We make electronics teaching kits in a small workshop and sell them through dealers to schools and clubs.
We need a four-wheel robot car kit, built round the Arduino Uno, that pupils put together and program.

1. Volume is 2,000 kits a year.
2. The finished car fits a cupboard space of 270 × 175 × 135 mm, loose wires aside, and weighs at most 750 g with its cells.
3. It carries 0.3 kg of added modules on top.
4. With that load it runs at 0.6 m/s or more on a dry classroom floor, and turns on the spot within a 300 mm circle.
5. Nothing hangs lower than 10 mm above the floor.
6. It follows a black line 20 mm wide, measures distance to obstacles ahead and up to 90° to either side, and obeys an infrared handset and a Bluetooth Low Energy phone.
7. It takes a standard Uno board, 68.6 × 53.3 mm with the usual holes. Its USB socket stays within reach, and pupils can connect to its pins without soldering.
8. The supply is 7.4 V, rechargeable over USB inside the car. It lasts 2 hours at an average of 8 W.
9. One switch stops everything that moves, even with the computer's USB lead plugged in.
10. Pupils do no soldering. A wheel goes on and comes off by hand, with less than 60 N.
11. Dealers sell every wearing part separately. Wheels and drives must interchange with the common hobby pattern that they stock: a shaft end 5.4 mm round with flats 3.7 mm apart and about 8 mm long, and two M3 mounting holes 17.5 mm apart, 20.6 mm from the axle.
12. We have no press or bending machine for metal, and only two people to solder and pack.

# The design

**What turning on the spot demands**

With 0.3 kg on top, the car weighs about 0.97 kg, so each of four wheels carries 0.97 × 9.81 / 4 = 2.4 N on average. Straight running needs little. Turning is the hard case, because the tyres scrub sideways.

Steered front wheels would avoid the scrub. But with an 88 mm wheelbase and 30° of lock, the centreline runs at 88 / tan 30° = 152 mm. The outer rear tyre alone sweeps about 230 mm, a circle of 460 mm against the 300 allowed. So the wheels are fixed and the two sides run at different speeds.

Axles stand 88 mm apart and the track is 130 mm. At a friction of 0.7, each tyre must push 0.7 × 2.4 × 44/65 = 1.1 N. On a radius of 33.5 mm, that is 0.038 N m per wheel.

**Four motors, not two**

One motor per side with a belt would have to give 0.076 N m. A 6 V, 130-size motor with this gearing gives 0.08 N m at 1.2 A, but behind an L298 a single motor gets only about 1 A and gives about 0.06. Even with the full 6 V from a MOSFET driver it would be all but stalled, at 0.076 of 0.08 N m and far above the drive's rated 0.03. So each wheel has its own motor.

Allowing for sag in the cells and leads, two stalled motors share about 1.5 A from their bridge, which leaves 0.08 × (0.75 − 0.2) / (1.2 − 0.2) = 0.044 N m each. That exceeds 0.038, but only just.

**Two decks, because the drives fill the floor**

The drives stand inside the wheels. Between front and rear drives, 55 mm of floor is free, just enough for the controller's 53.3 mm. The cell module, 40 × 78 mm, would then have only the aisle between left and right drives, which the motor screws narrow to 36 mm. So a single deck can't hold both. The lower deck takes drives, motor driver, line sensors and radio. The upper one takes cells, controller, infrared receiver and head.

The gap is 40 mm. The driver on its 10 mm standoffs, with a 24 mm heat sink, takes 35.6 of it.

Both decks are 3 mm plywood, laser cut from one outline. A moulded chassis would need a tool 232 mm long for 2,000 shots a year. Even 10 N at the middle of the upper deck, with no help from the middle standoffs, gives 445 N mm. Across the 76 mm left beside a cable hole, that is 4 MPa at most, against 40 or more along birch plywood's face grain.

The decks narrow to 100 mm between the wheels, 2 mm clear of each tyre. Tabs between front and rear tyres carry the middle standoffs.

**A gear train that dealers can sell by the piece**

A sealed gearmotor would meet the shaft pattern, but not the demand for separate wearing parts. The housing is therefore two screwed ABS halves round loose acetal gears. Four drives per kit make 8,000 sets a year, enough to carry injection moulds.

The ratio is 33/10 × 33/15 × 33/15 × 30/10 = 47.9. The first stage is a pinion on a crown gear, which turns the drive through a right angle, so the motor lies along the car. The spur stages zigzag between the axle and one idler pin 12 mm away. Module 0.5 with 48 teeth and module 0.6 with 40 teeth both give that distance.

The last stage is the most loaded. At 0.08 N m, the output gear's 9 mm pitch radius sees 8.9 N. Over 2.45 mm of face, with a form factor of 0.3, that is about 20 MPa in the small teeth, under acetal's yield of some 65. At the rated 0.03 N m it is 8, against some 25 for long life.

The wheel overhangs its bearing. At the shaft's shoulder, weight and scrub together bend it with 2.4 × 16.1 + 1.7 × 33.5 = 96 N mm, about 10 MPa over the flats. A hardened 2 mm pin joins the two halves of the axle, and the second gear idles on it.

**Brackets without bending**

A folded angle is the usual motor bracket, but the workshop can't fold metal. A piece of 13 × 5 mm aluminium bar, 24 mm tall, does the job with two cross holes and two M3 threads in its foot. Under each foot, the deck has one close hole of 3.1 mm and one slot. These hold the drive square within 0.7°; two 3.4 mm holes, 8 mm apart, would allow about 3°.

**Wheels that pull off**

The rim is glass-filled nylon, and its hub is slit into two jaws that spring onto the shaft's flats. They press with an estimated 90 N, so a pull of 2 × 90 × 0.2 = 36 N frees the wheel. A plain press fit would depend on a few hundredths of a millimetre in two mouldings. The tyre is natural rubber, stretched on.

**Eyes and ears**

Three reflective sensors stand 16 mm apart. On a 20 mm line, the middle one loses the line after 10 mm of drift, and an outer one has found it after 6. Their lowest point is 12.2 mm above the floor.

The ultrasonic sensor looks out of a small plywood head on a 9 g servo with 270° of travel. The head weighs about 15 g. Reaching 500°/s in 0.05 s takes less than 0.002 N m, even with all its mass at 26 mm from the axis, against 0.06 rated.

**Power, and one switch**

Two 18650 cells of 9.5 Wh sit in a bought module with charger, protection and slide switch. An L298 driver drops about 1.4 V plus 1.15 ohm, which leaves running motors 5.5 V on nominal cells and 6.5 V on full ones. A MOSFET driver wastes less, but at full duty would put up to 8.4 V on 6 V motors.

The sensor shield brings the pins out beside ground and 5 V. Its own 2 A step-down converter feeds the servo, and a Schottky diode keeps USB power from flowing back there. Neither part is modelled. The motors are fed only from the cells. So, once the shield has both parts, the slide switch stops everything, lead or no lead.

The controller, driver, power, range and radio modules are bought whole. With two people soldering, only the shield, line sensors and receiver are made in the workshop.

**Wires**

Supply leads are 22 AWG and jumpers 26 AWG. Those that run between the decks pass through two 24 mm holes. A cable tie on each motor takes the pull off its solder tags. The head's four wires loop high so that it can turn.

**Building and mending it**

Gears go into the inner half, then the outer half closes over them. The motor slides in and a soft strap hooks it home. Brackets and drives go onto the lower deck, then driver, sensors and radio. The upper deck is fitted out, its wires are threaded, and six screws close it. Shield, head, wheels and cells follow. Boards and motor leads arrive soldered; the head needs wood glue and a bead of hot glue. To change a motor, the upper deck is lifted to free the motor's leads at the driver, the cable tie is cut and the strap unhooked.

**Check against the brief**

- Size: met, 245 × 156 × 118.5 mm over the range sensor's plugs, within 270 × 175 × 135. Loose wires loop to more than 180 mm.
- Mass: met, 670 g estimated of 750.
- 0.3 kg on top: met for the deck's strength. The controller takes the middle, so added modules go mostly toward the ends. At the tail, they would put most of the weight on the rear wheels, and a hard start could lift the front ones. How far back they may sit has to be worked out before release.
- Speed: met by calculation. 292 rpm at 6 V is 1.02 m/s unloaded; nominal cells give about 0.9, and 6.4 V still gives about 0.7, against 0.6 asked.
- Turning circle: likely missed, to be tested. It is 262 mm at the line sensors' corners if the car turns about its middle. But the cells' weight draws the pivot toward the rear axle, and about that axle the circle is 349 mm. The decks' ends, line sensors and turned head must come in to 150 mm from the middle of the far axle. The sensors' new place has to be worked out, and added modules lose some room.
- Turning with full load: missed on low cells by calculation, otherwise to be tested. It needs 0.038 of 0.044 N m, above the drive's rated 0.03, so it will be slow and must be brief. A grippier floor or low cells could stall it: 6.4 V leaves 0.08 × (0.63 − 0.2) / (1.2 − 0.2) = 0.034 N m. A MOSFET driver with a current limit must replace the L298; that limit, and a duty cap to spare the 6 V motors, have to be worked out.
- Floor clearance: met, 12.2 mm against 10.
- Line following: to be tested. The clearance puts the optics near the far end of their range, and the trimmers must make up for it.
- Looking 90° each way: met by calculation for the servo's travel, otherwise to be tested. The 20-tooth spline can set the head up to 9° off centre, so a servo with half a turn would leave 81° on one side. With 270°, at least 270 / 2 − 9 = 126° remain, though such a servo may cost more. Programs must centre the head and stop it at 90° each way. The front wires must be dressed clear of the head.
- Handset and phone: receiver and radio are fitted. The receiver's eye faces forward, so its reach from other sides is to be tested, as is the phone link.
- Uno board: met. Its USB socket faces left, above the tyres. Standoffs take its four holes, and the shield's posts bring out its pins.
- Two hours: 19 Wh / 8 W = 2.4 h, to be tested. Charging in the car is met.
- One switch: met by the circuit as planned, but open until the shield's converter and diode are in the model; then to be tested with the USB lead in.
- No soldering by pupils: met.
- Wheel force: 36 N estimated, 20 to 50 over the tolerances; to be tested.
- Interchange and spares: met. The shaft end is 5.4 mm round, 3.7 over the flats and 8.1 long; the holes are 17.5 apart, 20.6 from the axle.
- Workshop limits: no metal is bent. Soldering hours for 2,000 kits are not costed; at nearly 200 joints a kit, they must be worked out before release.

Two more weak spots remain. A start at full duty may draw 3.1 to 3.6 A for a tenth of a second from a 3 A module, so programs should ramp up, and the new driver's current limit must keep the whole car under 3 A. There are no encoders, so straight running depends on how well the motors match.

Open points, which the model below doesn't show yet. All three hold up its release:

- shorter nose and tail
- the shield's converter and diode
- motor driver

design.py (build123d, millimetres) builds the pieces and their assembly, and ends with product, the parts list, where each made piece names the folder of its shop programs. Its other words: bodies: what moves as one, the first standing still; joins: how the copies of a body hold; joints: a tree, each at 0 in the pose drawn; holds_by: the pair that keeps a setting, or hand, or load; flexible: thin and springy; stops: copies that meet at the end of a range; couples: gears, screws, belts and cables; rolls: how it runs on the floor; cables: drawn only; order: each copy with the way it comes from, and how far; show: about six seconds of the product at work; along: threaded on before the wire is fixed; in_place: wound, tied or threaded where it sits; carries: the load of its use; yearly: how many are made in a year; spec: the ratings, loads, sizes and flows of such a product; drives: what moves each axis; tolerances: datums, sizes and fits that matter, by piece. Part 1 of 3:

FILE: design.py
"""Four-wheel plywood robot car: +x is forward, +y the robot's left, z = 0 the floor."""
import math

from build123d import *


# ---- Decks
PLY = 3
GROUND_CLEARANCE, DECK_GAP = 18.5, 40
LOWER_TOP = GROUND_CLEARANCE + PLY
UPPER_UNDER = LOWER_TOP + DECK_GAP
UPPER_TOP = UPPER_UNDER + PLY
DECK_LENGTH, DECK_WAIST, DECK_END_R = 232, 100, 77
EAR_X, EAR_R = 85, 1.5
TAB_WIDTH, TAB_SPAN = 10.5, 137
POSTS = [(x, y) for x in (89, -89) for y in (53, -53)] + [(0, 54.5), (0, -54.5)]
ROW_X, ROW_PITCH, ROW_COUNT, ROW_D = 104, 8, 7, 5
CABLE_HOLES, CABLE_HOLE_D = [(45.5, 0), (-33.5, 0)], 24
UPPER_SPARES, LOWER_SPARES = [(-19.5, 25), (27.5, 25)], [(64.5, 9.5), (64.5, -9.5)]
UNO_SLOT_LENGTH = 13
LEAD_NOTCH = (1.6, 4.5)  # passes the servo's lead beside its case, under the front ear
M3_CLEAR, M2_CLEAR, CUT_PLAY, WASHER_T = 3.4, 2.4, 0.3, 0.5
BOARD_POST, BOARD_POST_STUD, BOARD_POST_THREAD, BRASS_POST = 10, 6, 7.5, 8

# ---- Drive unit: x runs from the axle to the motor, z outward along the axle
AXLE_X, MOTOR_Y, AXLE_Z = 44, 38.5, LOWER_TOP + 12
BOX_H, BOX_W, BOX_WALL, BOX_CORNER_R = 22.6, 18.8, 1.4, 4.5
BOX_FRONT, NECK_END, NECK_W = 25.8, 38.3, 17.6
BOX_INSIDE = BOX_W / 2 - BOX_WALL
DRAFT = 0.6
TAIL_X, TAIL_W, TAIL_T, TAIL_HOLE_X, TAIL_HOLE_D = -16.5, 5.4, 2.6, -13.9, 2.6
LUG_X, LUG_SIZE, LUG_H = 33, 4.4, 1.8
MOUNT_X, MOUNT_PITCH, MOUNT_D = 20.6, 17.5, 3.15
CASE_SCREWS = [(23.9, 5.3), (23.9, -5.3)]
# The gear room rounds the crown gear and ends in a throat behind the pinion. The pinion, 6.25 over its tips, passes the bore freely and runs 0.5 clear of the walls
ROOM_SHOULDER, THROAT_X, THROAT_W, PINION_BORE = (17.9, 7.8), 22.2, 6.8, 6.6
ROOM_CORNER_R, FLOOR_R = 1, BOX_WALL / 2
PEGS, PEG_D, PEG_H = [(-8.4, 8.4), (-8.4, -8.4)], 1.6, 2
JOURNAL_D, RUN_PLAY, GEAR_PLAY, END_PLAY, SLIP, PRESS = 7, 0.2, 0.15, 0.15, 0.05, 0.08
LEAD_IN, COLLAR_R, COLLAR_T = 0.3, 4.6, 0.8
SHAFT_D, SHAFT_FLATS, SHAFT_SHOULDER, SHAFT_END, SHAFT_CHAMFER = 5.4, 3.7, 10.4, 18.5, 0.5  # the standard TT wheel shaft
PIN_D, PIN_BORE, PIN_FLOOR, IDLER_PIN, IDLER_ROOM, AXLE_PIN = 2, 1.95, 1.2, (-8.2, 9.8), 0.5, (-8, 12)
BORE_TOLERANCE = 0.035

MODULE, LAST_MODULE, BACKLASH, PRESSURE_ANGLE = 0.5, 0.6, 0.1, 20
LONG_ADDENDUM = 1.1  # keeps a tooth in mesh when the bores' play lets the gears part
TIP_CLEARANCE, ROOT_FILLET = 0.25, 0.3  # in modules
PINION_TEETH, CROWN_TEETH, WHEEL_TEETH, SMALL_TEETH, LAST_TEETH, OUTPUT_TEETH = 10, 33, 33, 15, 10, 30
PINION_SHIFT, SMALL_SHIFT, LAST_SHIFT = 0.25, 0.2, 0.3
# each stage from the wheel back to the motor
RATIOS = [-OUTPUT_TEETH / LAST_TEETH, -WHEEL_TEETH / SMALL_TEETH, -WHEEL_TEETH / SMALL_TEETH, -CROWN_TEETH / PINION_TEETH]
IDLER_X = MODULE * (WHEEL_TEETH + SMALL_TEETH) / 2
CROWN_RING, CROWN_PAD_R = (8, 9), 7.8
CROWN_BACK, CROWN_ROOT, CROWN_TIP, CROWN_TOP = -4.5, -3.3, -2.1, 1.9
SECOND_Z, THIRD_Z, OUTPUT_Z = (-0.8, 1.4, 5.05), (3.45, 4.85, 7.65), (5.2, 7.65)
PINION_SEAT, PINION_W, PINION_FLAT = 5.5, 4, 0.7
TIP_CHAMFER = 0.5  # keeps the output gear's tips off the rounded floor

# ---- 130-size motor: shaft along +z from its front face, +y toward the middle of the car
MOTOR_X, MOTOR_D, MOTOR_FLATS, CAN_LENGTH, MOTOR_LENGTH, CAN_WALL = 27, 20, 15, 20, 25, 0.5
TERMINAL_X, TERMINAL_Y, TERMINAL_Z = 6.1, 9.6, -22.5
STRAP_T, STRAP_W, STRAP_START, STRAP_RING, STRAP_EYE = 0.9, 10.4, 28.3, 15.6, (12, 10.4)
STRAP_CORNER_R, LUG_CORNER_R = 2, 0.6
STRAP_STRETCH = 0.4
TIE_X, TIE_W, TIE_T, TIED_LEAD_X = 40.5, 2.5, 0.9, 4.5

# ---- Motor bracket
BRACKET_W, BRACKET_T, BRACKET_H, BRACKET_HOLE_D = 13, 5, 24, 3.2
FOOT_PITCH, FOOT_THREAD, FOOT_DRILL = 8, 6, 8.5
FOOT_HOLE, FOOT_SLOT = 3.1, 3.6  # a close hole locates each drive and a slot clocks it within 0.7 degrees, 0.6 at the tyre
BRACKET_Y = MOTOR_Y - (BOX_W + BRACKET_T) / 2

# ---- Wheel: z = 0 is the middle of the tyre
TRACK, TYRE_R, TYRE_W, TREAD_DEPTH, TREAD_COUNT = 130, AXLE_Z, 26, 0.6, 24
BEAD_STRETCH = 0.025
# The hub is slit into two jaws, which the shaft's flats spring apart by GRIP_SPRING. They press with about 90 N,
# so that a wheel slides on and off with 35 N (20 to 50 N over the tolerances)
HUB_R, SLIT_W, SLIT_DEPTH = (5, 5.3), 2, 9
GRIP_LAND, GRIP_SPRING, GRIP_MOUTH, GRIP_TOLERANCE = (2, 3), 0.24, 0.4, 0.045
RIM_R, RIM_W, SEAT_R, BARREL_R, STEP_R, SPOKE_BACK = 26, 24.6, 24.5, 23.1, 21.3, 5.6
SPOKES, SPOKE_TIP, SPOKE_VALLEY_R, SPOKE_FACE, SPOKE_BLEND, DIMPLE_R = 5, 4.6, 10.9, 11.2, 0.6, 15
CAP_D, CAP_TOP, DISH_FLOOR = 9.3, 8.1, 4.5
WELL_R, WELL_W, BARREL_BLEND, ROOT_BLEND = 22.9, 10.4, 1.5, 0.75  # the tyre's well, and the radii in the rim's inside corners
WHEEL_OFFSET = TRACK / 2 - MOTOR_Y
HUB_END = SHAFT_SHOULDER - WHEEL_OFFSET
CORNERS = [("front right", 1, -1, 260), ("front left", 1, 1, 80), ("rear left", -1, 1, 210), ("rear right", -1, -1, 250)]

# ---- Servo and head: the origin is on the pan axis
PAN_X, HEAD_Z = 80, UPPER_TOP + 12
SERVO_X, SERVO_L, SERVO_W, SERVO_EARS, SERVO_HOLES = -5.8, 22.8, 12, 32.4, 28  # the standard 9 g servo
SERVO_BOTTOM, SERVO_EAR_T, SERVO_TOP, SERVO_DOME, SPLINE_TOP, SPLINE_D = -16, 2.5, 6.7, 10.7, 14.2, 4.8
HORN_T, HORN_HUB_D, HORN_SCREW_Y = 1.5, 6.9, 11
FACE_X, FACE_W, FACE_H, FLOOR_BACK = 8, 52, 35, -7.5
CAN_D, CAN_PITCH, CAN_Z, CAN_L = 16, 26, 20.2, 12
MESH_D, MESH_SEAT, MESH_PITCH = 13.2, 1, 1.1
FINGER, FLOOR_FINGER_PITCH = 4.7, 9.4
CHEEK_FINGERS, CHEEK_LOBE_Z, CHEEK_FOOT_X = (9.8, 19.1), 28.3, 0.8
RANGER_X = 4.4
RANGER_PINS = ["VCC", "TRIG", "ECHO", "GND"]  # the HC-SR04's header, pins up, from the robot's left to its right

# ---- Connectors
PCB, PITCH, POST, POST_SEAT = 1.6, 2.54, 0.64, 0.6  # 0.1 inch headers with square posts
HEADER_H, POST_H, SOCKET_H, PLUG_L = 2.5, 6, 8.5, 14
TAIL, CROPPED_TAIL, SPACER_T = 1.2, 0.7, 1  # the small boards stand on spacers, clear of their solder joints
CLAMP_PITCH, CLAMP_DEPTH, CLAMP_H, CLAMP_ENTRY = 5.08, 7.6, 10, 3.2
WIRE_D, SUPPLY_WIRE_D = 1.3, 1.6  # 26 and 22 AWG

# ---- Controller and shield, in the Uno's own coordinates
UNO_AT = (-23, 31)
UNO_HOLES = [(66.04, 7.62), (66.04, 35.56), (13.97, 2.54), (15.24, 50.8)]  # the Uno R3 standard
UNO_OUTLINE = [(0, 0), (66, 0), (66, 2.5), (68.6, 5.1), (68.6, 37.8), (66, 40.4), (66, 51.8), (64.5, 53.3), (0, 53.3)]
UNO_DIGITAL_Y, UNO_POWER_Y = 50.8, 2.54
UNO_SOCKETS = {10: [(30.23, UNO_DIGITAL_Y)], 8: [(54.61, UNO_DIGITAL_Y), (36.83, UNO_POWER_Y)], 6: [(57.15, UNO_POWER_Y)]}
STACK_HEADERS = {8: [(32.77, UNO_DIGITAL_Y), (54.61, UNO_DIGITAL_Y)], 6: [(39.37, UNO_POWER_Y), (57.15, UNO_POWER_Y)]}
PROCESSOR_AT, ISP_HEADERS = (46.4, 16.4), [((64.9, 28), 0), ((18.8, 45.9), 90)]
DIP_PINS, DIP_ROWS, DIP_SOCKET, DIP_BODY, DIP_LIFT = 14, 7.62, (35.6, 10.2, 4.2), (34.8, 6.8, 3.4), 0.5  # the standard DIP-28 and its socket
UNO_Z = UPPER_TOP + BOARD_POST
SHIELD_Z = UNO_Z + PCB + SOCKET_H + HEADER_H
SHIELD_OUTLINE = [(12.5, -3.5), (67, -3.5), (67, 2.5), (69.5, 5), (69.5, 39), (67, 41.5), (67, 54), (12.5, 54)]
SHIELD_CORNER_R, SHIELD_HOLES = 1.2, [UNO_HOLES[0], UNO_HOLES[1], UNO_HOLES[3]]
DIGITAL_AT, DIGITAL_BLOCK_PITCH, ANALOG_AT = (39.8, 33), 12.2, (35.2, 18)
BOX_HEADERS = {7: (34.2, 44.5), 3: (55.2, 44.5)}
SHIELD_CLAMP_AT, SELECT_AT, RESET_AT = (21, 1.9), (21.5, 9.4), (18.5, 17)
# pins, middle, angle
SHIELD_PORTS = {"radio": (6, (36, -1.5), 0), "ranger": (4, (60, -1.5), 0), "card": (6, (66, 18), 90),
                "serial": (4, (52, 20.8), 0), "i2c": (4, (52, 14), 0)}
SHIELD_SOCKET_AT = (62.5, 18)

# ---- Motor driver: the standard L298N module, in the middle of the lower deck
DRIVER_W, DRIVER_HOLE_PITCH = 43, 37
DRIVER_Z = LOWER_TOP + BOARD_POST
SINK_FACE, SINK_W, SINK_DEPTH, SINK_WING, SINK_H, SINK_SCREW_Z = -11.5, 23, 10, 6, 24, 18
SINK_BASE, SINK_FIN, SINK_FINS = 3, 1.2, 6
BRIDGE_ROWS = (SINK_FACE + 4.6, SINK_FACE + 4.6 + 2 * PITCH)
MOTOR_CLAMP_AT, POWER_CLAMP_AT, LOGIC_AT, DRIVER_LINK_AT = (7, 17.5), (17.3, -7.3), (18, 8), (11, -10.5)

# ---- Line sensor, about its screw
LINE_PITCH, LINE_BACK, LINE_FRONT, LINE_W = 2 * ROW_PITCH, -7.5, 25, 14
LINE_HEADER_X, TRIMMER_AT, OPTO_X, OPTO_DROP = -5.8, (9, -3.2), 21.3, 3.5
LINE_Z = LOWER_TOP + SPACER_T

# ---- Infrared receiver, about its middle
IR_AT, IR_L, IR_W, IR_HOLES, IR_HEADER_X, IR_EYE_X = (68, 33.5), 18.5, 15, [(6.7, 5), (6.7, -5)], -7.2, 0
IR_Z = UPPER_TOP + SPACER_T

# ---- Radio module, about its middle
RADIO_X, RADIO_L, RADIO_W, RADIO_T, RADIO_HEADER_X, RADIO_TIE_X = -68, 34, 16, 1.2, 15, 4
RADIO_PINS = ["STATE", "VCC", "GND", "TXD", "RXD", "EN"]  # the HM-10 carrier's header, from left to right

# ---- Power module, about its middle
POWER_X, POWER_L, POWER_W = -65, 40.4, 78
POWER_HOLES = [(x, y) for x in (15.5, -15.5) for y in (24.3, -24.3)]
POWER_Z = UPPER_TOP + BRASS_POST
CRADLE_H, CRADLE_END, CELL_X, CELL_Z, CELL_D, CELL_L = 21.4, 1.5, 9.6, 12.3, 18.4, 65
SWITCH_Y, SWITCH_TRAVEL = 12.5, 2.5

BASE = (Align.CENTER, Align.CENTER, Align.MIN)
HANG = (Align.CENTER, Align.CENTER, Align.MAX)
FLIP = Rot(180, 0, 0)


def level(z):
    return Plane.XY.offset(z)


def mirrored(half):
    """A closed outline from its half on one side of the first axis."""
    return half + [(a, -b) for a, b in reversed(half) if b]


def grid(columns, rows=1, at=(0, 0), angle=0, pitch=PITCH):
    """The places of a connector's pins, column by column."""
    spots = [Vector((c - (columns - 1) / 2) * pitch, (r - (rows - 1) / 2) * pitch).rotate(Axis.Z, angle) for c in range(columns) for r in range(rows)]
    return [(at[0] + s.X, at[1] + s.Y) for s in spots]


def on_uno(spot):
    return UNO_AT[0] + spot[1], UNO_AT[1] - spot[0]


DRIVER_HOLES = grid(2, 2, pitch=DRIVER_HOLE_PITCH)
DIGITAL_BLOCKS = grid(4, at=DIGITAL_AT, pitch=DIGITAL_BLOCK_PITCH)
SERVO_SCREWS = grid(2, at=(PAN_X + SERVO_X, 0), pitch=SERVO_HOLES)
BRACKET_FEET = [spot for _, fore, left, _ in CORNERS for spot in grid(2, at=(fore * (AXLE_X + MOUNT_X), left * BRACKET_Y), pitch=FOOT_PITCH)]


# ================================================================ Plywood
def deck_sketch():
    with BuildSketch() as deck:
        SlotOverall(DECK_LENGTH, 2 * DECK_END_R)
        Rectangle(2 * EAR_X, 2 * DECK_END_R + 2, mode=Mode.SUBTRACT)
        Rectangle(2 * EAR_X, DECK_WAIST)
        fillet([v for v in deck.vertices() if abs(v.Y) > DECK_WAIST / 2 + 1], EAR_R)
        SlotOverall(TAB_SPAN, TAB_WIDTH, rotation=90)
        with Locations(*POSTS):
            Circle(M3_CLEAR / 2, mode=Mode.SUBTRACT)
        with GridLocations(2 * ROW_X, ROW_PITCH, 2, ROW_COUNT):
            Circle(ROW_D / 2, mode=Mode.SUBTRACT)
    return deck.sketch


def make_lower_deck():
    outline = deck_sketch()
    with BuildPart() as deck:
        with BuildSketch():
            add(outline)
            with Locations(*LOWER_SPARES, *DRIVER_HOLES):
                Circle(M3_CLEAR / 2, mode=Mode.SUBTRACT)
            with Locations(*BRACKET_FEET[::2]):
                Circle(FOOT_HOLE / 2, mode=Mode.SUBTRACT)
            with Locations(*BRACKET_FEET[1::2]):
                SlotOverall(FOOT_SLOT, FOOT_HOLE, mode=Mode.SUBTRACT)
            with Locations(*grid(1, 2, (RADIO_X + RADIO_TIE_X, 0), pitch=RADIO_W + 2)):
                Rectangle(4, 3, mode=Mode.SUBTRACT)
        extrude(amount=PLY)
    return deck.part


def make_upper_deck():
    outline = deck_sketch()
    with BuildPart() as deck:
        with BuildSketch():
            add(outline)
            with Locations(*CABLE_HOLES):
                Circle(CABLE_HOLE_D / 2, mode=Mode.SUBTRACT)
            with Locations(*UPPER_SPARES, *map(on_uno, UNO_HOLES[:2]), *[(POWER_X + x, y) for x, y in POWER_HOLES]):
                Circle(M3_CLEAR / 2, mode=Mode.SUBTRACT)
            with Locations(*[Pos(x + 2, y) for x, y in map(on_uno, UNO_HOLES[2:])]):
                SlotOverall(UNO_SLOT_LENGTH, M3_CLEAR, mode=Mode.SUBTRACT)
            with Locations((PAN_X + SERVO_X, 0)):
                Rectangle(SERVO_L + CUT_PLAY, SERVO_W + CUT_PLAY, mode=Mode.SUBTRACT)
                Rectangle((SERVO_L + CUT_PLAY) / 2 + LEAD_NOTCH[0], LEAD_NOTCH[1], align=(Align.MIN, Align.CENTER), mode=Mode.SUBTRACT)
                Rectangle(SERVO_HOLES / 2, M2_CLEAR, align=(Align.MIN, Align.CENTER), mode=Mode.SUBTRACT)
            with Locations(*SERVO_SCREWS, *[(IR_AT[0] + x, IR_AT[1] + y) for x, y in IR_HOLES]):
                Circle(M2_CLEAR / 2, mode=Mode.SUBTRACT)
        extrude(amount=PLY)
    return deck.part


def make_head_face():
    with BuildPart() as face:
        with BuildSketch() as outline:
            Rectangle(FACE_W, FACE_H, align=(Align.CENTER, Align.MIN))
            fillet(outline.vertices().group_by(Axis.Y)[-1], 3)
            with Locations(*grid(5, pitch=FLOOR_FINGER_PITCH)):
                Rectangle(FINGER + CUT_PLAY, 2 * PLY, mode=Mode.SUBTRACT)
            with Locations(*[(side * FACE_W / 2, z) for side in (1, -1) for z in (*CHEEK_FINGERS, CHEEK_LOBE_Z)]):
                Rectangle(2 * PLY, FINGER + CUT_PLAY, mode=Mode.SUBTRACT)
            with Locations(*grid(2, at=(0, CAN_Z), pitch=CAN_PITCH)):
                Circle((CAN_D + CUT_PLAY) / 2, mode=Mode.SUBTRACT)
        extrude(amount=PLY)
    return face.part


def make_head_floor():
    with BuildPart() as floor:
        with BuildSketch() as outline:
            with Locations((FLOOR_BACK, 0)):
                Rectangle(FACE_X - FLOOR_BACK, FACE_W, align=(Align.MIN, Align.CENTER))
            fillet(outline.vertices().group_by(Axis.X)[0], 2.5)
            with Locations(*grid(1, 5, (FACE_X + PLY / 2, 0), pitch=FLOOR_FINGER_PITCH)):
                Rectangle(PLY, FINGER)
            with Locations(*grid(1, 2, (CHEEK_FOOT_X, 0), pitch=FACE_W)):
                Rectangle(FINGER + CUT_PLAY, 2 * PLY, mode=Mode.SUBTRACT)
            Circle((HORN_HUB_D + CUT_PLAY) / 2, mode=Mode.SUBTRACT)
            with GridLocations(0, 2 * HORN_SCREW_Y, 1, 2):
                Circle(1.1, mode=Mode.SUBTRACT)
        extrude(amount=PLY)
    return floor.part


def make_head_cheek():
    top, half, lobe = CHEEK_LOBE_Z + FINGER / 2, FINGER / 2, 0.5
    front, under = FACE_X + PLY + CUT_PLAY, -CUT_PLAY
    with BuildPart() as cheek:
        with BuildSketch():
            Polygon((FLOOR_BACK + PLY, PLY), (FACE_X, PLY), (FACE_X, top), (FACE_X - 0.8, top), (FLOOR_BACK + PLY, PLY + 2), align=None)
            with Locations(*[(FACE_X + PLY / 2, z) for z in CHEEK_FINGERS]):
                Rectangle(PLY, FINGER)
            # two lobes hook over the face and under the floor, on necks that take a thick sheet
            with Locations((FACE_X, CHEEK_LOBE_Z)):
                Rectangle(front - FACE_X, FINGER, align=(Align.MIN, Align.CENTER))
            with Locations((CHEEK_FOOT_X, under)):
                Rectangle(FINGER, PLY - under, align=(Align.CENTER, Align.MIN))
            with BuildLine():
                nose = ThreePointArc((front, top + lobe), (front + 2.4, CHEEK_LOBE_Z), (front, top - FINGER - lobe))
                Line(nose @ 1, nose @ 0)
            make_face()
            with BuildLine():
                heel = ThreePointArc((CHEEK_FOOT_X - half - lobe, under), (CHEEK_FOOT_X, under - 2.4), (CHEEK_FOOT_X + half + lobe, under))
                Line(heel @ 1, heel @ 0)
            make_face()
        extrude(amount=PLY)
    return cheek.part


# ================================================================ Drive unit
BRACKET_HOLES = [AXLE_Z - LOWER_TOP + side * MOUNT_PITCH / 2 for side in (-1, 1)]


def make_motor_bracket():
    with BuildPart() as bracket:
        Box(BRACKET_W, BRACKET_T, BRACKET_H, align=BASE)
        with BuildSketch(Plane.XZ):
            with Locations(*[(0, z) for z in BRACKET_HOLES]):
                Circle(BRACKET_HOLE_D / 2)
        extrude(amount=BRACKET_T, both=True, mode=Mode.SUBTRACT)
        with GridLocations(FOOT_PITCH, 0, 2, 1):  # M3 in the foot
            Cylinder(1.5, FOOT_THREAD, align=BASE, mode=Mode.SUBTRACT)
            Cylinder(1.25, FOOT_DRILL, align=BASE, mode=Mode.SUBTRACT)
    return bracket.part


def flatted(d, flats):
    """A circle with two flats, which face along y."""
    with BuildSketch() as section:
        Circle(d / 2)
        Rectangle(d + 1, flats, mode=Mode.INTERSECT)
    return section.sketch


def cored_hole(d, depth):
    """A hole of d at its far end, which widens toward the seam."""
    Cone(d / 2 + depth * math.tan(math.radians(DRAFT)), d / 2, depth, align=BASE, mode=Mode.SUBTRACT)


def lead_in(d, z, way=1):
    """The chamfer on the mouth, at z, of a bore that runs up or down from there."""
    with Locations(Pos(0, 0, z) * Rot(90 - 90 * way, 0, 0)):
        Cone(d / 2 + LEAD_IN, d / 2, LEAD_IN, align=BASE, mode=Mode.SUBTRACT)


def gearbox_half():
    """What both halves share; the seam is z = 0."""
    inner_r = BOX_H / 2 - BOX_WALL
    neck, can = flatted(BOX_H - 0.2, NECK_W), flatted(MOTOR_D + RUN_PLAY, MOTOR_FLATS + RUN_PLAY)
    mouth = flatted(MOTOR_D + RUN_PLAY + 2 * LEAD_IN, MOTOR_FLATS + RUN_PLAY + 2 * LEAD_IN)
    with BuildPart() as seat:  # its floor has draft, and meets the can at the flat
        extrude(Plane.YZ.offset(NECK_END) * can, amount=BOX_FRONT - NECK_END)
        loft([Plane.YZ.offset(NECK_END - LEAD_IN) * can, Plane.YZ.offset(NECK_END) * mouth])
        split(bisect_by=Plane(origin=(MOTOR_X, 0, MOTOR_FLATS / 2), z_dir=Vector(1, 0, 0).rotate(Axis.Y, DRAFT)))
    walls = [(ROOM_SHOULDER[0], inner_r), ROOM_SHOULDER, (THROAT_X, THROAT_W / 2), (BOX_FRONT - BOX_WALL, THROAT_W / 2)]
    with BuildPart() as room:
        with BuildSketch() as plan:
            Circle(inner_r)
            Polygon(*mirrored([(0, -inner_r), *[(x, -y) for x, y in walls]]), align=None)
            fillet([v for v in plan.vertices() if v.X > IDLER_X], ROOM_CORNER_R)
        extrude(amount=BOX_INSIDE, taper=DRAFT)
        fillet(room.edges().group_by(Axis.Z)[-1], FLOOR_R)
    with BuildPart() as half:
        with BuildSketch() as outline:
            with Locations((-BOX_H / 2, 0)):
                Rectangle(BOX_FRONT + BOX_H / 2, BOX_H, align=(Align.MIN, Align.CENTER))
            fillet(outline.vertices().group_by(Axis.X)[0], BOX_CORNER_R)
        extrude(amount=BOX_W / 2, taper=DRAFT)
        with BuildSketch(Plane.YZ.offset(BOX_FRONT - 1)):
            add(neck)
            Rectangle(BOX_H, NECK_W, align=(Align.CENTER, Align.MIN), mode=Mode.INTERSECT)
        extrude(amount=NECK_END - BOX_FRONT + 1)
        with BuildSketch() as tail:
            with Locations((TAIL_X, 0)):
                Rectangle(-TAIL_X - inner_r, TAIL_W, align=(Align.MIN, Align.CENTER))
            fillet(tail.vertices().group_by(Axis.X)[0], 1.2)
            with Locations((TAIL_HOLE_X, 0)):
                Circle(TAIL_HOLE_D / 2, mode=Mode.SUBTRACT)
        extrude(amount=TAIL_T / 2)
        with BuildSketch(level(NECK_W / 2)):
            with Locations((LUG_X, 0)):
                RectangleRounded(LUG_SIZE, LUG_SIZE, LUG_CORNER_R)
        extrude(amount=LUG_H)
        with Locations((0, 0, BOX_W / 2)):
            Cylinder(JOURNAL_D / 2 + BOX_WALL, 0.6, align=BASE)
        # gear room, motor seat and core-outs
        add(room.part, mode=Mode.SUBTRACT)
        with BuildSketch():
            with Locations((24.4, 8.6), (24.4, -8.6)):
                Circle(1.2)
        extrude(amount=BOX_INSIDE - 1.5, taper=DRAFT, mode=Mode.SUBTRACT)
        add(seat.part, mode=Mode.SUBTRACT)
        with BuildSketch(Plane.YZ.offset(MOTOR_X)):
            Circle(PINION_BORE / 2)
        extrude(amount=THROAT_X - MOTOR_X, mode=Mode.SUBTRACT)
        Cylinder((JOURNAL_D + RUN_PLAY) / 2, BOX_W, align=BASE, mode=Mode.SUBTRACT)
        lead_in(JOURNAL_D + RUN_PLAY, BOX_INSIDE)
        with Locations(*grid(1, 2, (MOUNT_X, 0), pitch=MOUNT_PITCH)):
            cored_hole(MOUNT_D, BOX_W / 2)
    return half.part


def make_inner_gearbox_half():
    shell, seat = gearbox_half(), -CROWN_BACK
    with BuildPart() as half:
        add(shell)
        with BuildSketch(level(BOX_INSIDE)):  # seat of the crown gear and its pin
            with Locations((IDLER_X, 0)):
                Circle(2.2)
        extrude(amount=seat - BOX_INSIDE, taper=DRAFT)
        with BuildSketch(level(BOX_INSIDE)):  # a pad behind the mesh keeps the crown gear from tipping away
            with Locations((IDLER_X + CROWN_PAD_R, 0)):
                Circle(0.8)
        extrude(amount=seat + SLIP - BOX_INSIDE, taper=DRAFT)
        with Locations((IDLER_X, 0)):
            Cylinder((PIN_D + SLIP) / 2, -IDLER_PIN[0], align=BASE, mode=Mode.SUBTRACT)
            lead_in(PIN_D + SLIP, seat)
        with Locations(*CASE_SCREWS):
            cored_hole(1.5, 7.6)
        with Locations(*PEGS):
            cored_hole(PEG_D, 5)
    return half.part


def make_outer_gearbox_half():
    shell, seat = gearbox_half(), THIRD_Z[2] + END_PLAY
    with BuildPart() as half:
        add(shell)
        with Locations((IDLER_X, 0, seat)):  # the locating nub holds the idler pin's end
            Cylinder(2.1, IDLER_PIN[1] + IDLER_ROOM + 1 - seat, align=BASE)
        with Locations((IDLER_X, 0)):
            Cylinder((PIN_D + SLIP) / 2, IDLER_PIN[1] + IDLER_ROOM, align=BASE, mode=Mode.SUBTRACT)
            lead_in(PIN_D + SLIP, seat)
        with Locations(*CASE_SCREWS):
            cored_hole(2.1, BOX_W / 2)
        with Locations(*PEGS):
            Cylinder(PEG_D / 2, PEG_H, align=HANG)
        chamfer(half.edges().group_by(Axis.Z)[0], LEAD_IN)
    return half.part


def involute(angle):
    return math.tan(angle) - angle


def half_tooth(teeth, shift, r, module=MODULE):
    """Half the angle that a tooth covers at radius r."""
    alpha = math.radians(PRESSURE_ANGLE)
    pitch_r = module * teeth / 2
    thick = module * (math.pi / 2 + 2 * shift * math.tan(alpha)) - BACKLASH / 2
    return thick / (2 * pitch_r) + involute(alpha) - involute(math.acos(min(1, pitch_r * math.cos(alpha) / r)))


def gear_sketch(teeth, shift, module=MODULE, gap_first=False):
    """A spur gear with rounded roots and a tooth, or a gap, on +x."""
    pitch_r = module * teeth / 2
    addendum, mate = (1, LONG_ADDENDUM) if shift > 0 else (LONG_ADDENDUM, 1)  # longer teeth on the pinions would come to a point
    root, tip = pitch_r + module * (shift - mate - TIP_CLEARANCE), pitch_r + module * (shift + addendum)
    start = pitch_r * math.cos(math.radians(PRESSURE_ANGLE))
    flank = [Vector(r, 0).rotate(Axis.Z, math.degrees(half_tooth(teeth, shift, r, module))) for r in (start, (start + tip) / 2, tip)]
    foot = flank[0] * (root - 0.2) / start
    with BuildSketch() as tooth:
        with BuildLine():
            Polyline((foot.X, 0), foot, flank[0])
            ThreePointArc(*flank)
            Line(flank[2], (flank[2].X, 0))
            mirror(about=Plane.XZ)
        make_face()
    with BuildSketch() as gear:
        Circle(root)
        with PolarLocations(0, teeth, start_angle=180 / teeth * gap_first):
            add(tooth.sketch)
        fillet([v for v in gear.vertices() if math.isclose(math.hypot(v.X, v.Y), root, abs_tol=1e-3) and abs(v.Y) > 1e-3], ROOT_FILLET * module)
    return gear.sketch


def crown_tooth_section(ring_r):
    """At each radius a crown tooth is the rack that rolls on the pinion there."""
    r = ring_r * PINION_TEETH / CROWN_TEETH
    slope = math.tan(math.acos(MODULE * PINION_TEETH / 2 * math.cos(math.radians(PRESSURE_ANGLE)) / r))
    half = r * (math.pi / PINION_TEETH - half_tooth(PINION_TEETH, PINION_SHIFT, r)) - BACKLASH / 2
    root, tip = half - (r + CROWN_ROOT) * slope, half - (r + CROWN_TIP) * slope
    with BuildSketch(Plane.YZ.offset(ring_r)) as section:
        Polygon((-root, CROWN_ROOT), (root, CROWN_ROOT), (tip, CROWN_TIP), (-tip, CROWN_TIP), align=None)
    return section.sketch


def d_cut(d, flat):
    """A circle with one flat, on -x."""
    with BuildSketch() as section:
        Circle(d / 2)
        with Locations((-flat, 0)):
            Rectangle(d, d, align=(Align.MAX, Align.CENTER), mode=Mode.SUBTRACT)
    return section.sketch


def make_motor_pinion():
    """The shaft's flat drives it; the light press only keeps it against the flat's shoulder."""
    teeth, bore = gear_sketch(PINION_TEETH, PINION_SHIFT), d_cut(PIN_BORE, PINION_FLAT)
    with BuildPart() as pinion:
        extrude(teeth, amount=PINION_W)
        extrude(bore, amount=PINION_W, mode=Mode.SUBTRACT)
        lead_in(PIN_BORE, 0)
        lead_in(PIN_BORE, PINION_W, -1)
    return pinion.part


def running_bore(low, high):
    Cylinder((PIN_D + GEAR_PLAY) / 2, BOX_W, mode=Mode.SUBTRACT)
    lead_in(PIN_D + GEAR_PLAY, low)
    lead_in(PIN_D + GEAR_PLAY, high, -1)


def make_crown_gear():
    tooth = loft([crown_tooth_section(r) for r in CROWN_RING])
    small, hub_top = gear_sketch(SMALL_TEETH, SMALL_SHIFT), THIRD_Z[0] - END_PLAY
    with BuildPart() as gear:
        with Locations((0, 0, CROWN_BACK)):
            Cylinder(CROWN_RING[1] + 0.1, CROWN_ROOT - CROWN_BACK, align=BASE)
        with PolarLocations(0, CROWN_TEETH):
            add(tooth)
        extrude(level(CROWN_ROOT) * small, amount=CROWN_TOP - CROWN_ROOT)
        with Locations((0, 0, CROWN_TOP)):
            Cylinder(2.2, hub_top - CROWN_TOP, align=BASE)
        running_bore(CROWN_BACK, hub_top)
    return gear.part


def compound_gear(levels, small):
    wheel = gear_sketch(WHEEL_TEETH, -SMALL_SHIFT)
    with BuildPart() as gear:
        extrude(level(levels[0]) * wheel, amount=levels[1] - levels[0])
        extrude(level(levels[1]) * small, amount=levels[2] - levels[1])
        running_bore(levels[0], levels[2])
    return gear.part


def make_second_gear():
    return compound_gear(SECOND_Z, gear_sketch(SMALL_TEETH, SMALL_SHIFT))


def make_third_gear():
    return compound_gear(THIRD_Z, gear_sketch(LAST_TEETH, LAST_SHIFT, LAST_MODULE, gap_first=True))


COLLAR_Z = (BOX_INSIDE - END_PLAY - COLLAR_T, BOX_INSIDE - END_PLAY)


def axle_half(start, pin_end, taper=0):
    """Sleeve, thrust collar, journal and flatted end, from z = start outward.
    The axle pin bottoms in both halves: that sets the second gear's end play, and carries the push when a wheel goes on."""
    end, journal = flatted(SHAFT_D, SHAFT_FLATS), JOURNAL_D / 2
    with BuildPart() as shaft:
        with BuildSketch(Plane.XZ):
            Polygon((0, start), (2.4, start), (2.4 + (COLLAR_Z[0] - start) / 50, COLLAR_Z[0]), (COLLAR_R, COLLAR_Z[0]), (COLLAR_R, COLLAR_Z[1]), (journal, COLLAR_Z[1]),
                    (journal, SHAFT_SHOULDER - LEAD_IN), (journal - LEAD_IN, SHAFT_SHOULDER), (0, SHAFT_SHOULDER), align=None)
        revolve(axis=Axis.Z)
        extrude(level(SHAFT_SHOULDER) * end, amount=SHAFT_END - SHAFT_SHOULDER, taper=taper)
        chamfer(shaft.edges().group_by(Axis.Z)[-1], SHAFT_CHAMFER)
        Cylinder(PIN_BORE / 2, pin_end, align=BASE, mode=Mode.SUBTRACT)
        lead_in(PIN_BORE, start)
        with Locations((0, 0, SHAFT_END)):
            Cone(0.7, 0.82, SHAFT_END - pin_end - PIN_FLOOR, align=HANG, mode=Mode.SUBTRACT)
    return shaft.part


def make_output_gear():
    shaft, teeth = axle_half(OUTPUT_Z[0], AXLE_PIN[1]), gear_sketch(OUTPUT_TEETH, -LAST_SHIFT, LAST_MODULE)
    tip = LAST_MODULE * (OUTPUT_TEETH / 2 - LAST_SHIFT + LONG_ADDENDUM)
    with BuildPart() as gear:
        extrude(level(OUTPUT_Z[0]) * teeth, amount=OUTPUT_Z[1] - OUTPUT_Z[0])
        with BuildSketch(Plane.XZ):
            Polygon((tip - TIP_CHAMFER, OUTPUT_Z[1]), (tip + TIP_CHAMFER, OUTPUT_Z[1] - 2 * TIP_CHAMFER), (tip + TIP_CHAMFER, OUTPUT_Z[1]), align=None)
        revolve(axis=Axis.Z, mode=Mode.SUBTRACT)
        Cylinder(2, BOX_W, mode=Mode.SUBTRACT)
        add(shaft)
    return gear.part


def make_stub_shaft():
    return axle_half(END_PLAY - SECOND_Z[0], -AXLE_PIN[0], DRAFT)


STRAP_END = MOTOR_X + MOTOR_LENGTH


def make_motor_strap():
    """z runs along the motor, from the end cap outward; the legs lie on the neck's flats."""
    outer, legs = NECK_W + 2 * STRAP_T, STRAP_END - STRAP_START
    with BuildPart() as strap:
        with BuildSketch(Plane.YZ) as loop:
            with Locations((0, -legs)):
                Rectangle(outer, legs + STRAP_T, align=(Align.CENTER, Align.MIN))
            fillet(loop.vertices().group_by(Axis.Y)[-1], 2 + STRAP_T)
            with Locations((0, 0)):
                RectangleRounded(NECK_W, 2 * legs + 4, 2, align=(Align.CENTER, Align.MAX), mode=Mode.SUBTRACT)
        extrude(amount=STRAP_W / 2, both=True)
        fillet(strap.edges().filter_by(Axis.Y).group_by(Axis.Z)[0], STRAP_CORNER_R)
        with BuildSketch():
            Ellipse(STRAP_RING / 2, NECK_W / 2)
            Rectangle(STRAP_RING, NECK_W - 4.2, mode=Mode.INTERSECT)
        extrude(amount=STRAP_T)
        with BuildSketch():
            Ellipse(STRAP_EYE[1] / 2, STRAP_EYE[0] / 2)
        extrude(amount=STRAP_T, mode=Mode.SUBTRACT)
        with BuildSketch(Plane.XZ):
            with Locations((0, LUG_X - LUG_SIZE / 2 + STRAP_STRETCH - STRAP_END)):
                RectangleRounded(LUG_SIZE + 1.2, LUG_SIZE + 3, LUG_CORNER_R, align=(Align.CENTER, Align.MIN))
        extrude(amount=outer, both=True, mode=Mode.SUBTRACT)
    return strap.part


# ================================================================ Wheel
def corners_at(sketch, *spots):
    return [v for v in sketch.vertices() if any(math.dist((v.X, v.Y), spot) < 1e-3 for spot in spots)]


def make_rim():
    edge = RIM_W / 2
    outside = [(RIM_R, edge), (RIM_R, edge - 1.3), (SEAT_R, edge - 1.5), (SEAT_R, 7.2), (WELL_R, WELL_W / 2)]
    inside = [(BARREL_R, -edge), (BARREL_R - 0.2, -6.6), (STEP_R + 0.2, -SPOKE_BACK), (STEP_R, SPOKE_BACK), (BARREL_R - 0.2, 6.6), (BARREL_R, edge)]
    mouth, grip = flatted(SHAFT_D + GRIP_MOUTH, SHAFT_FLATS + GRIP_MOUTH), flatted(SHAFT_D - PRESS, SHAFT_FLATS - GRIP_SPRING)
    guide, depth = flatted(SHAFT_D + SLIP, SHAFT_FLATS), SHAFT_END - SHAFT_SHOULDER
    with BuildSketch() as star:
        tips = [Vector(24, -SPOKE_TIP / 2), Vector(24, SPOKE_TIP / 2), Vector(SPOKE_VALLEY_R, 0).rotate(Axis.Z, 180 / SPOKES)]
        Polygon(*[p.rotate(Axis.Z, 360 / SPOKES * k) for k in range(SPOKES) for p in tips], align=None)
        fillet([v for v in star.vertices() if math.hypot(v.X, v.Y) < DIMPLE_R], 3)
    with BuildPart() as spokes:
        extrude(level(SPOKE_BACK) * star.sketch, amount=SPOKE_FACE - SPOKE_BACK + 1, taper=2)
        with BuildSketch(Plane.XZ):
            with BuildLine():
                crown = ThreePointArc((8.7, SPOKE_FACE), (16, SPOKE_FACE - 0.5), (23.6, SPOKE_FACE - 2))
                Polyline(crown @ 1, (23.6, 7.4), (22, SPOKE_BACK), (7.5, SPOKE_BACK), crown @ 0)
            make_face()
        revolve(axis=Axis.Z, mode=Mode.INTERSECT)
        face = spokes.faces().sort_by(Axis.Z)[-1]
        fillet([e for e in face.outer_wire().edges() if e.geom_type != GeomType.CIRCLE], SPOKE_BLEND)
        with BuildSketch(level(SPOKE_BACK)):  # the spokes are hollow behind
            with PolarLocations(0, SPOKES):
                Polygon((10.4, -4.2), (20.3, -1.6), (20.3, 1.6), (10.4, 4.2), align=None)
        extrude(amount=2.8, taper=2, mode=Mode.SUBTRACT)
        with PolarLocations(DIMPLE_R, SPOKES):
            with Locations((0, 0, SPOKE_FACE - 0.9)):
                Cone(0.4, 0.9, 1, align=BASE, mode=Mode.SUBTRACT)
    with BuildPart() as rim:
        with BuildSketch(Plane.XZ) as section:
            groove = [(24.2, edge), (24.7, edge - 0.3), (25.2, edge)]
            Polygon(*reversed(inside + groove + mirrored(outside)), align=None)
            with BuildLine():
                Polyline((0, CAP_TOP), (0, HUB_END), (HUB_R[0], HUB_END), (HUB_R[1], DISH_FLOOR - 1.5), (7.4, DISH_FLOOR - 1.5), (8.6, SPOKE_BACK), (9.2, SPOKE_FACE - 0.8), (8.7, SPOKE_FACE))
                lip = TangentArc((8.7, SPOKE_FACE), (7.95, SPOKE_FACE - 0.6), tangent=(-1, 0))
                Polyline(lip @ 1, (6.4, DISH_FLOOR), (CAP_D / 2 + 0.1, DISH_FLOOR), (CAP_D / 2, CAP_TOP - 0.4), (CAP_D / 2 - 0.4, CAP_TOP), (0, CAP_TOP))
            make_face()
            fillet(corners_at(section, *mirrored([outside[3], outside[4], inside[4]]), inside[2]), BARREL_BLEND)
            fillet(corners_at(section, *mirrored([outside[2]]), groove[1], (HUB_R[1], DISH_FLOOR - 1.5)), ROOT_BLEND)
        revolve(axis=Axis.Z)
        add(spokes.part)
        with Locations((0, 0, DISH_FLOOR)):
            with PolarLocations(5.7, 3):
                Cone(0.8, 0.5, 1.4, align=BASE)
        # The socket: a shallow funnel, the jaws' land, and a relief that follows the sprung jaws to the shaft's tip.
        # Its round sides just meet the shaft once the jaws have spread, and the jaws spring off the core pin as they leave the mould.
        loft([level(HUB_END + z) * bore for z, bore in ((0, mouth), (GRIP_LAND[0], grip), (GRIP_LAND[1], grip), (depth, guide))], ruled=True, mode=Mode.SUBTRACT)
        extrude(level(HUB_END + depth) * guide, amount=CAP_TOP - 1.8 - HUB_END - depth, taper=DRAFT, mode=Mode.SUBTRACT)
        with BuildSketch(Plane.YZ):
            with BuildLine():
                root = CenterArc((0, HUB_END + SLIT_DEPTH - SLIT_W / 2), SLIT_W / 2, 0, 180)
                Polyline(root @ 1, (-SLIT_W / 2 - 0.1, HUB_END), (SLIT_W / 2 + 0.1, HUB_END), root @ 0)
            make_face()
        extrude(amount=HUB_R[1], both=True, mode=Mode.SUBTRACT)
    return rim.part


def tyre_blank(lift):
    """The solid ring out to the tread, which stands lift above the carcass."""
    r, side, edge = TYRE_R - TREAD_DEPTH + lift, TYRE_W / 2, RIM_W / 2
    heel, toe = SEAT_R - PRESS / 2, SEAT_R * (1 - BEAD_STRETCH)
    with BuildPart() as ring:
        with BuildSketch(Plane.XZ) as section:
            with BuildLine():
                crown = CenterArc((0, 0), r, -16.5, 33)
                for way, end in ((-1, 0), (1, 1)):
                    shoulder = TangentArc(crown @ end, (28.4 + lift, way * side), tangent=(crown % end) * way)
                    Polyline(shoulder @ 1, (27.2, way * side), (RIM_R, way * edge), (RIM_R, way * (edge - 1.3)), (heel, way * (edge - 1.5)),
                             (heel, way * (edge - 3)), (toe, way * (edge - 3.3)), (toe, 0))
            make_face()
            fillet(corners_at(section, *mirrored([(heel, edge - 1.5)])), ROOT_BLEND)
        revolve(axis=Axis.Z)
    return ring.part


TYRE_HOLLOW = [(SEAT_R - 1, 8.2), (28.3, 9.8), (30, 7.6), (30.9, 0)]


def make_tyre():
    carcass, tread = tyre_blank(0), tyre_blank(TREAD_DEPTH)
    with BuildPart() as blocks:
        with BuildSketch(Plane.YZ.offset(27.5)):
            Polygon((-1.2, 0.8), (4.4, 0.8), (1.2, 6.2), (-4.4, 6.2), align=None)
            Polygon((-5.6, 7.8), (0.2, 7.8), (0.2, 12.2), (-5.6, 12.2), align=None)
            mirror(about=Plane.XZ)
        extrude(amount=7)
        add(tread, mode=Mode.INTERSECT)
    with BuildPart() as tyre:
        add(carcass)
        with PolarLocations(0, TREAD_COUNT):
            add(blocks.part)
        with BuildSketch(Plane.XZ):
            Polygon(*reversed(mirrored(TYRE_HOLLOW)), align=None)
        revolve(axis=Axis.Z, mode=Mode.SUBTRACT)
    return tyre.part


# ================================================================ Boards that the maker makes
POST_HOLE, CLAMP_HOLE, LEAD_HOLE, BOARD_M3, BOARD_M2 = 1, 1.52, 0.8, 3.2, 2.2
OPTO_PINS = [(x * PITCH / 2, y * 2.75) for x, y in ((-1, -1), (1, -1), (1, 1), (-1, 1))]
TRIMMER_PINS = [(-PITCH, -PITCH / 2), (0, PITCH / 2), (PITCH, -PITCH / 2)]
RESET_PINS = [(RESET_AT[0] + x, RESET_AT[1] + y) for x in (-2.25, 2.25) for y in (-3.25, 3.25)]
DIGITAL_PINS = [spot for at in DIGITAL_BLOCKS for spot in grid(4, 3, at)]


def shifted(spots, by):
    return [(x + by[0], y + by[1]) for x, y in spots]


def rectangle(x0, x1, width):
    return [(x0, -width / 2), (x1, -width / 2), (x1, width / 2), (x0, width / 2)]


LINE_OUTLINE = rectangle(LINE_BACK, LINE_FRONT, LINE_W)
IR_OUTLINE = rectangle(-IR_L / 2, IR_L / 2, IR_W)


def board_outline(corners, corner_r=0):
    with BuildSketch() as outline:
        Polygon(*corners, align=None)
        if corner_r:
            fillet(outline.vertices(), corner_r)
    return outline.sketch


def bare_board(corners, holes, corner_r=0):
    outline = board_outline(corners, corner_r)
    with BuildPart() as board:
        with BuildSketch():
            add(outline)
            for d, spots in holes:
                with Locations(*spots):
                    Circle(d / 2, mode=Mode.SUBTRACT)
        extrude(amount=PCB)
    return board.part


def make_shield_board():
    posts = DIGITAL_PINS + grid(6, 3, ANALOG_AT) + grid(2, 1, SELECT_AT) + grid(6, 1, SHIELD_SOCKET_AT, 90)
    posts += [p for pins, places in STACK_HEADERS.items() for at in places for p in grid(pins, 1, at)]
    posts += [p for columns, at in BOX_HEADERS.items() for p in grid(columns, 2, at)]
    posts += [p for pins, at, angle in SHIELD_PORTS.values() for p in grid(pins, 1, at, angle)]
    clamps = grid(1, 2, SHIELD_CLAMP_AT, pitch=CLAMP_PITCH)
    return bare_board(SHIELD_OUTLINE, [(POST_HOLE, posts), (CLAMP_HOLE, clamps), (1.1, RESET_PINS), (BOARD_M3, SHIELD_HOLES)], SHIELD_CORNER_R)


def make_line_sensor_board():
    leads = shifted(OPTO_PINS, (OPTO_X, 0)) + shifted(TRIMMER_PINS, TRIMMER_AT)
    return bare_board(LINE_OUTLINE, [(POST_HOLE, grid(1, 4, (LINE_HEADER_X, 0))), (LEAD_HOLE, leads), (BOARD_M3, [(0, 0)])])


def make_receiver_board():
    return bare_board(IR_OUTLINE, [(POST_HOLE, grid(1, 3, (IR_HEADER_X, 0))), (0.9, grid(1, 3, (IR_EYE_X, 0))), (BOARD_M2, IR_HOLES)])


# ================================================================ Bought electrical parts; z = 0 is the board's face
def make_block(length, width, height, radius=0):
    with BuildPart() as part:
        Box(length, width, height, align=BASE)
        if radius:
            fillet(part.edges().filter_by(Axis.Z), radius)
    return part.part


def make_disc(d, height, bore=0):
    with BuildPart() as part:
        Cylinder(d / 2, height, align=BASE)
        if bore:
            Cylinder(bore / 2, height, align=BASE, mode=Mode.SUBTRACT)
    return part.part


def make_header(columns, rows=1, height=HEADER_H):
    """The insulator of a pin header; a taller one is a socket."""
    with BuildPart() as strip:
        Box(columns * PITCH - 0.1, rows * PITCH - 0.1, height, align=BASE)
        with GridLocations(PITCH, PITCH, columns, rows):
            Box(POST_SEAT, POST_SEAT, height, align=BASE, mode=Mode.SUBTRACT)
    return strip.part


def make_posts(columns, rows=1, tail=PCB + TAIL):
    with BuildPart() as posts:
        with BuildSketch(level(-tail)):
            with GridLocations(PITCH, PITCH, columns, rows):
                Rectangle(POST, POST)
        extrude(amount=tail + HEADER_H + POST_H)
    return posts.part


def make_box_header(columns):
    """The key slot is in the -y wall, and each end has a window."""
    length, width, height = columns * PITCH + 7.5, 8.8, 9
    with BuildPart() as shroud:
        Box(length, width, height, align=BASE)
        with Locations((0, 0, HEADER_H)):
            Box(length - 2.2, width - 2.2, height, align=BASE, mode=Mode.SUBTRACT)
            with Locations((0, -width / 2)):
                Box(4.5, 3.4, height, align=BASE, mode=Mode.SUBTRACT)
        with GridLocations(length, 0, 2, 1):
            Box(2.4, 3.3, 6.5, align=BASE, mode=Mode.SUBTRACT)
        with GridLocations(PITCH, PITCH, columns, 2):
            Box(POST_SEAT, POST_SEAT, height, align=BASE, mode=Mode.SUBTRACT)
    return shroud.part


ANGLE_H, ANGLE_REACH = 1.4, 1.2 + HEADER_H


def make_angle_header(pins):
    """The insulator of a right-angle header, whose posts point to -x."""
    with BuildPart() as strip:
        with Locations((HEADER_H / 2 - ANGLE_REACH, 0)):
            Box(HEADER_H, pins * PITCH - 0.1, 2 * ANGLE_H, align=BASE)
            with GridLocations(0, PITCH, 1, pins):
                with Locations((0, 0, ANGLE_H)):
                    Box(HEADER_H, POST_SEAT, POST_SEAT, mode=Mode.SUBTRACT)
    return strip.part


def make_angle_posts(pins, tail):
    with BuildPart() as posts:
        with GridLocations(0, PITCH, 1, pins):
            with Locations((POST / 2, 0, ANGLE_H + POST / 2)):
                Box(POST, POST, ANGLE_H + POST / 2 + tail, align=(Align.MAX, Align.CENTER, Align.MAX))
                Box(ANGLE_REACH + POST_H + POST / 2, POST, POST, align=(Align.MAX, Align.CENTER, Align.MAX))
    return posts.part

def make_plug(ways=1, height=PLUG_L):
    """A crimp housing for square posts; the wire leaves at the top."""
    with BuildPart() as plug:
        Box(PITCH - 0.14, ways * PITCH - 0.14, height, align=BASE)
        with GridLocations(0, PITCH, 1, ways):
            Box(POST_SEAT, POST_SEAT, POST_H + 0.3, align=BASE, mode=Mode.SUBTRACT)
            if height == PLUG_L:
                with Locations((PITCH / 2, 0, 6)):
                    Box(0.9, 1.4, 4, mode=Mode.SUBTRACT)
    return plug.part


CAGE, CLAMP_HEAD_Z = (4.4, 4, 5.4), 7.4


def make_terminal_block(ways):
    """The insulator; wires enter from +x."""
    half = CLAMP_DEPTH / 2
    with BuildPart() as block:
        with BuildSketch(Plane.XZ):
            Polygon((-half, 0), (half, 0), (half, 6.4), (half - 1.4, CLAMP_H), (1 - half, CLAMP_H), (-half, 7), align=None)
        extrude(amount=ways * CLAMP_PITCH / 2, both=True)
        with GridLocations(0, CLAMP_PITCH, 1, ways):
            Box(CAGE[0] - PRESS, CAGE[1] - PRESS, CAGE[2], align=BASE, mode=Mode.SUBTRACT)
            Cylinder(1.8, CLAMP_H, align=BASE, mode=Mode.SUBTRACT)
            with Locations((half, 0, CLAMP_ENTRY)):
                Box(CLAMP_DEPTH, 3.2, 3.4, mode=Mode.SUBTRACT)
    return block.part


def make_terminal_clamps(ways):
    """Solder pin, cage and screw of each way."""
    with BuildPart() as clamps:
        with GridLocations(0, CLAMP_PITCH, 1, ways):
            Cylinder(0.5, PCB + TAIL, align=HANG)
            Box(*CAGE, align=BASE)
            Cylinder(1.25, CLAMP_HEAD_Z, align=BASE)
            with Locations((0, 0, CLAMP_ENTRY)):
                Box(CLAMP_DEPTH, 3.2, 3.4, mode=Mode.SUBTRACT)
            with Locations((0, 0, CLAMP_HEAD_Z)):
                Cylinder(1.8, 1.8, align=BASE)
            with Locations((0, 0, CLAMP_HEAD_Z + 1.8)):
                Box(0.6, 4, 1.4, mode=Mode.SUBTRACT)
    return clamps.part


BRIDGE_PINS = [(BRIDGE_ROWS[1 - k % 2], (k - 7) * PITCH / 2) for k in range(15)]  # Multiwatt-15


def make_driver_board():
    clamps = grid(1, 3, POWER_CLAMP_AT, pitch=CLAMP_PITCH)
    clamps += [p for side in (1, -1) for p in grid(2, 1, (MOTOR_CLAMP_AT[0], side * MOTOR_CLAMP_AT[1]), pitch=CLAMP_PITCH)]
    posts = BRIDGE_PINS + grid(1, 6, LOGIC_AT) + grid(1, 2, DRIVER_LINK_AT)
    return bare_board(rectangle(-DRIVER_W / 2, DRIVER_W / 2, DRIVER_W), [(POST_HOLE, posts), (CLAMP_HOLE, clamps), (BOARD_M3, DRIVER_HOLES)])


def make_bridge_chip():
    """L298N in Multiwatt-15, upright, its tab on the heat sink."""
    with BuildPart() as chip:
        with Locations((SINK_FACE, 0, 3.5)):
            Box(1.6, 20, 17.5, align=(Align.MIN, Align.CENTER, Align.MIN))
            Box(4.6, 20, 10.7, align=(Align.MIN, Align.CENTER, Align.MIN))
        for x, y in BRIDGE_PINS:
            with Locations((x + 0.25, y, 4)):
                Box(0.5, 0.6, 4 + PCB + TAIL, align=(Align.MAX, Align.CENTER, Align.MAX))
                Box(x - SINK_FACE - 2, 0.6, 0.5, align=(Align.MAX, Align.CENTER, Align.MAX))
        with Locations(Pos(SINK_FACE, 0, SINK_SCREW_Z) * Rot(0, 90, 0)):
            Cylinder(1.9, 4, mode=Mode.SUBTRACT)
    return chip.part


def make_heat_sink():
    """Its fins point back, and the outer two run on past the chip."""
    with BuildPart() as sink:
        with BuildSketch():
            Rectangle(SINK_BASE, SINK_W, align=(Align.MAX, Align.CENTER))
            with GridLocations(0, (SINK_W - SINK_FIN) / (SINK_FINS - 1), 1, SINK_FINS):
                Rectangle(SINK_DEPTH, SINK_FIN, align=(Align.MAX, Align.CENTER))
            with GridLocations(0, SINK_W - SINK_FIN, 1, 2):
                Rectangle(SINK_WING, SINK_FIN, align=(Align.MIN, Align.CENTER))
        extrude(amount=SINK_H)
        with Locations(Pos(0, 0, SINK_SCREW_Z) * Rot(0, 90, 0)):
            Cylinder(1.5, 2 * SINK_DEPTH, mode=Mode.SUBTRACT)
    return sink.part


def make_trimmer():
    with BuildPart() as trimmer:
        Box(6.8, 6.8, 5.4, align=BASE)
        with GridLocations(2, 6.8, 3, 2):
            Box(0.7, 0.6, 5.4, align=BASE, mode=Mode.SUBTRACT)
        with Locations((0, 0, 5.4)):
            Cylinder(1.6, 1.2, align=HANG, mode=Mode.SUBTRACT)
        with Locations(*TRIMMER_PINS):
            Cylinder(0.25, PCB + CROPPED_TAIL, align=HANG)
    return trimmer.part


def make_trimmer_rotor():
    with BuildPart() as rotor:
        Cylinder(1.6, 1.2, align=HANG)
        Box(2.6, 0.6, 1.4, mode=Mode.SUBTRACT)
        Box(0.6, 2.6, 1.4, mode=Mode.SUBTRACT)
    return rotor.part


def make_optical_pair():
    """TCRT5000, looking down from under the board."""
    with BuildPart() as pair:
        with Locations((0, 0, -OPTO_DROP)):
            Box(5.8, 10.2, 4.6, align=HANG)
        fillet(pair.edges().filter_by(Axis.Z), 1.4)
        with Locations((0, 0, -OPTO_DROP)):
            Box(5.8, 0.9, 6.8, align=HANG)
            with GridLocations(0, 4.6, 1, 2):
                Cylinder(1.5, 4.8, align=HANG)
                with Locations((0, 0, -4.8)):
                    Sphere(1.45)
        with Locations(*[(x, y, -OPTO_DROP) for x, y in OPTO_PINS]):
            Box(0.5, 0.5, OPTO_DROP + PCB + 0.6, align=BASE)
    return pair.part


EYE_Z, EYE_WINDOW = 7.8, 4.8


def make_infrared_eye():
    """The metal shield, with a cross over its window."""
    with BuildPart() as eye:
        with Locations((1.2, 0, 3.5)):
            Box(4.8, 6.6, 7.4, align=BASE)
        with Locations((0, 0, EYE_Z)):
            Box(3.3, EYE_WINDOW, EYE_WINDOW, align=(Align.MIN, Align.CENTER, Align.CENTER), mode=Mode.SUBTRACT)
        with BuildSketch(Plane.YZ.offset(3.3)):
            with Locations((0, EYE_Z)):
                Rectangle(EYE_WINDOW, EYE_WINDOW)
                for angle in (45, -45):
                    Rectangle(2 * EYE_WINDOW, 0.5, rotation=angle, mode=Mode.SUBTRACT)
        extrude(amount=0.3, mode=Mode.SUBTRACT)
        with Locations(*[(x, y, 3.5) for x, y in grid(1, 3)]):
            Box(0.5, 0.5, 3.5 + PCB + CROPPED_TAIL, align=HANG)
    return eye.part


def make_infrared_lens():
    with BuildPart() as lens:
        with BuildSketch(level(EYE_Z)):
            with BuildLine():
                dome = TangentArc((3.2, 0), (1.8, 2.1), tangent=(0, 1))
                Polyline(dome @ 1, (1.8, 0), dome @ 0)
            make_face()
        revolve(axis=Axis((0, 0, EYE_Z), (1, 0, 0)))
        with Locations((0, 0, EYE_Z)):
            Box(1.8, EYE_WINDOW, EYE_WINDOW, align=(Align.MIN, Align.CENTER, Align.CENTER))
    return lens.part


def make_controller_board():
    return bare_board(UNO_OUTLINE, [(BOARD_M3, UNO_HOLES)])


def make_usb_b_socket():
    """The mouth faces -x."""
    with BuildPart() as socket:
        Box(16.2, 12, 10.8, align=(Align.MIN, Align.CENTER, Align.MIN))
        with BuildSketch(Plane.YZ):
            Polygon((-4.3, 1.5), (4.3, 1.5), (4.3, 7.7), (2.7, 9.3), (-2.7, 9.3), (-4.3, 7.7), align=None)
        extrude(amount=9, mode=Mode.SUBTRACT)
    return socket.part


def make_regulator():
    """SOT-223, its three leads toward +x."""
    with BuildPart() as chip:
        Box(3.5, 6.5, 1.6, align=BASE)
        with GridLocations(0, 2.3, 1, 3):
            Box(3.5, 0.7, 0.4, align=(Align.MIN, Align.CENTER, Align.MIN))
    return chip.part


def make_processor_socket():
    length, width, height = DIP_SOCKET
    with BuildPart() as socket:
        Box(length, width, height, align=BASE)
        Box(length, 3.4, 0.8, align=BASE, mode=Mode.SUBTRACT)
        with Locations((0, 0, height)):
            Box(length, 4.6, 0.8, align=HANG, mode=Mode.SUBTRACT)
        with Locations((length / 2, 0)):
            Cylinder(1.2, height, align=BASE, mode=Mode.SUBTRACT)
    return socket.part
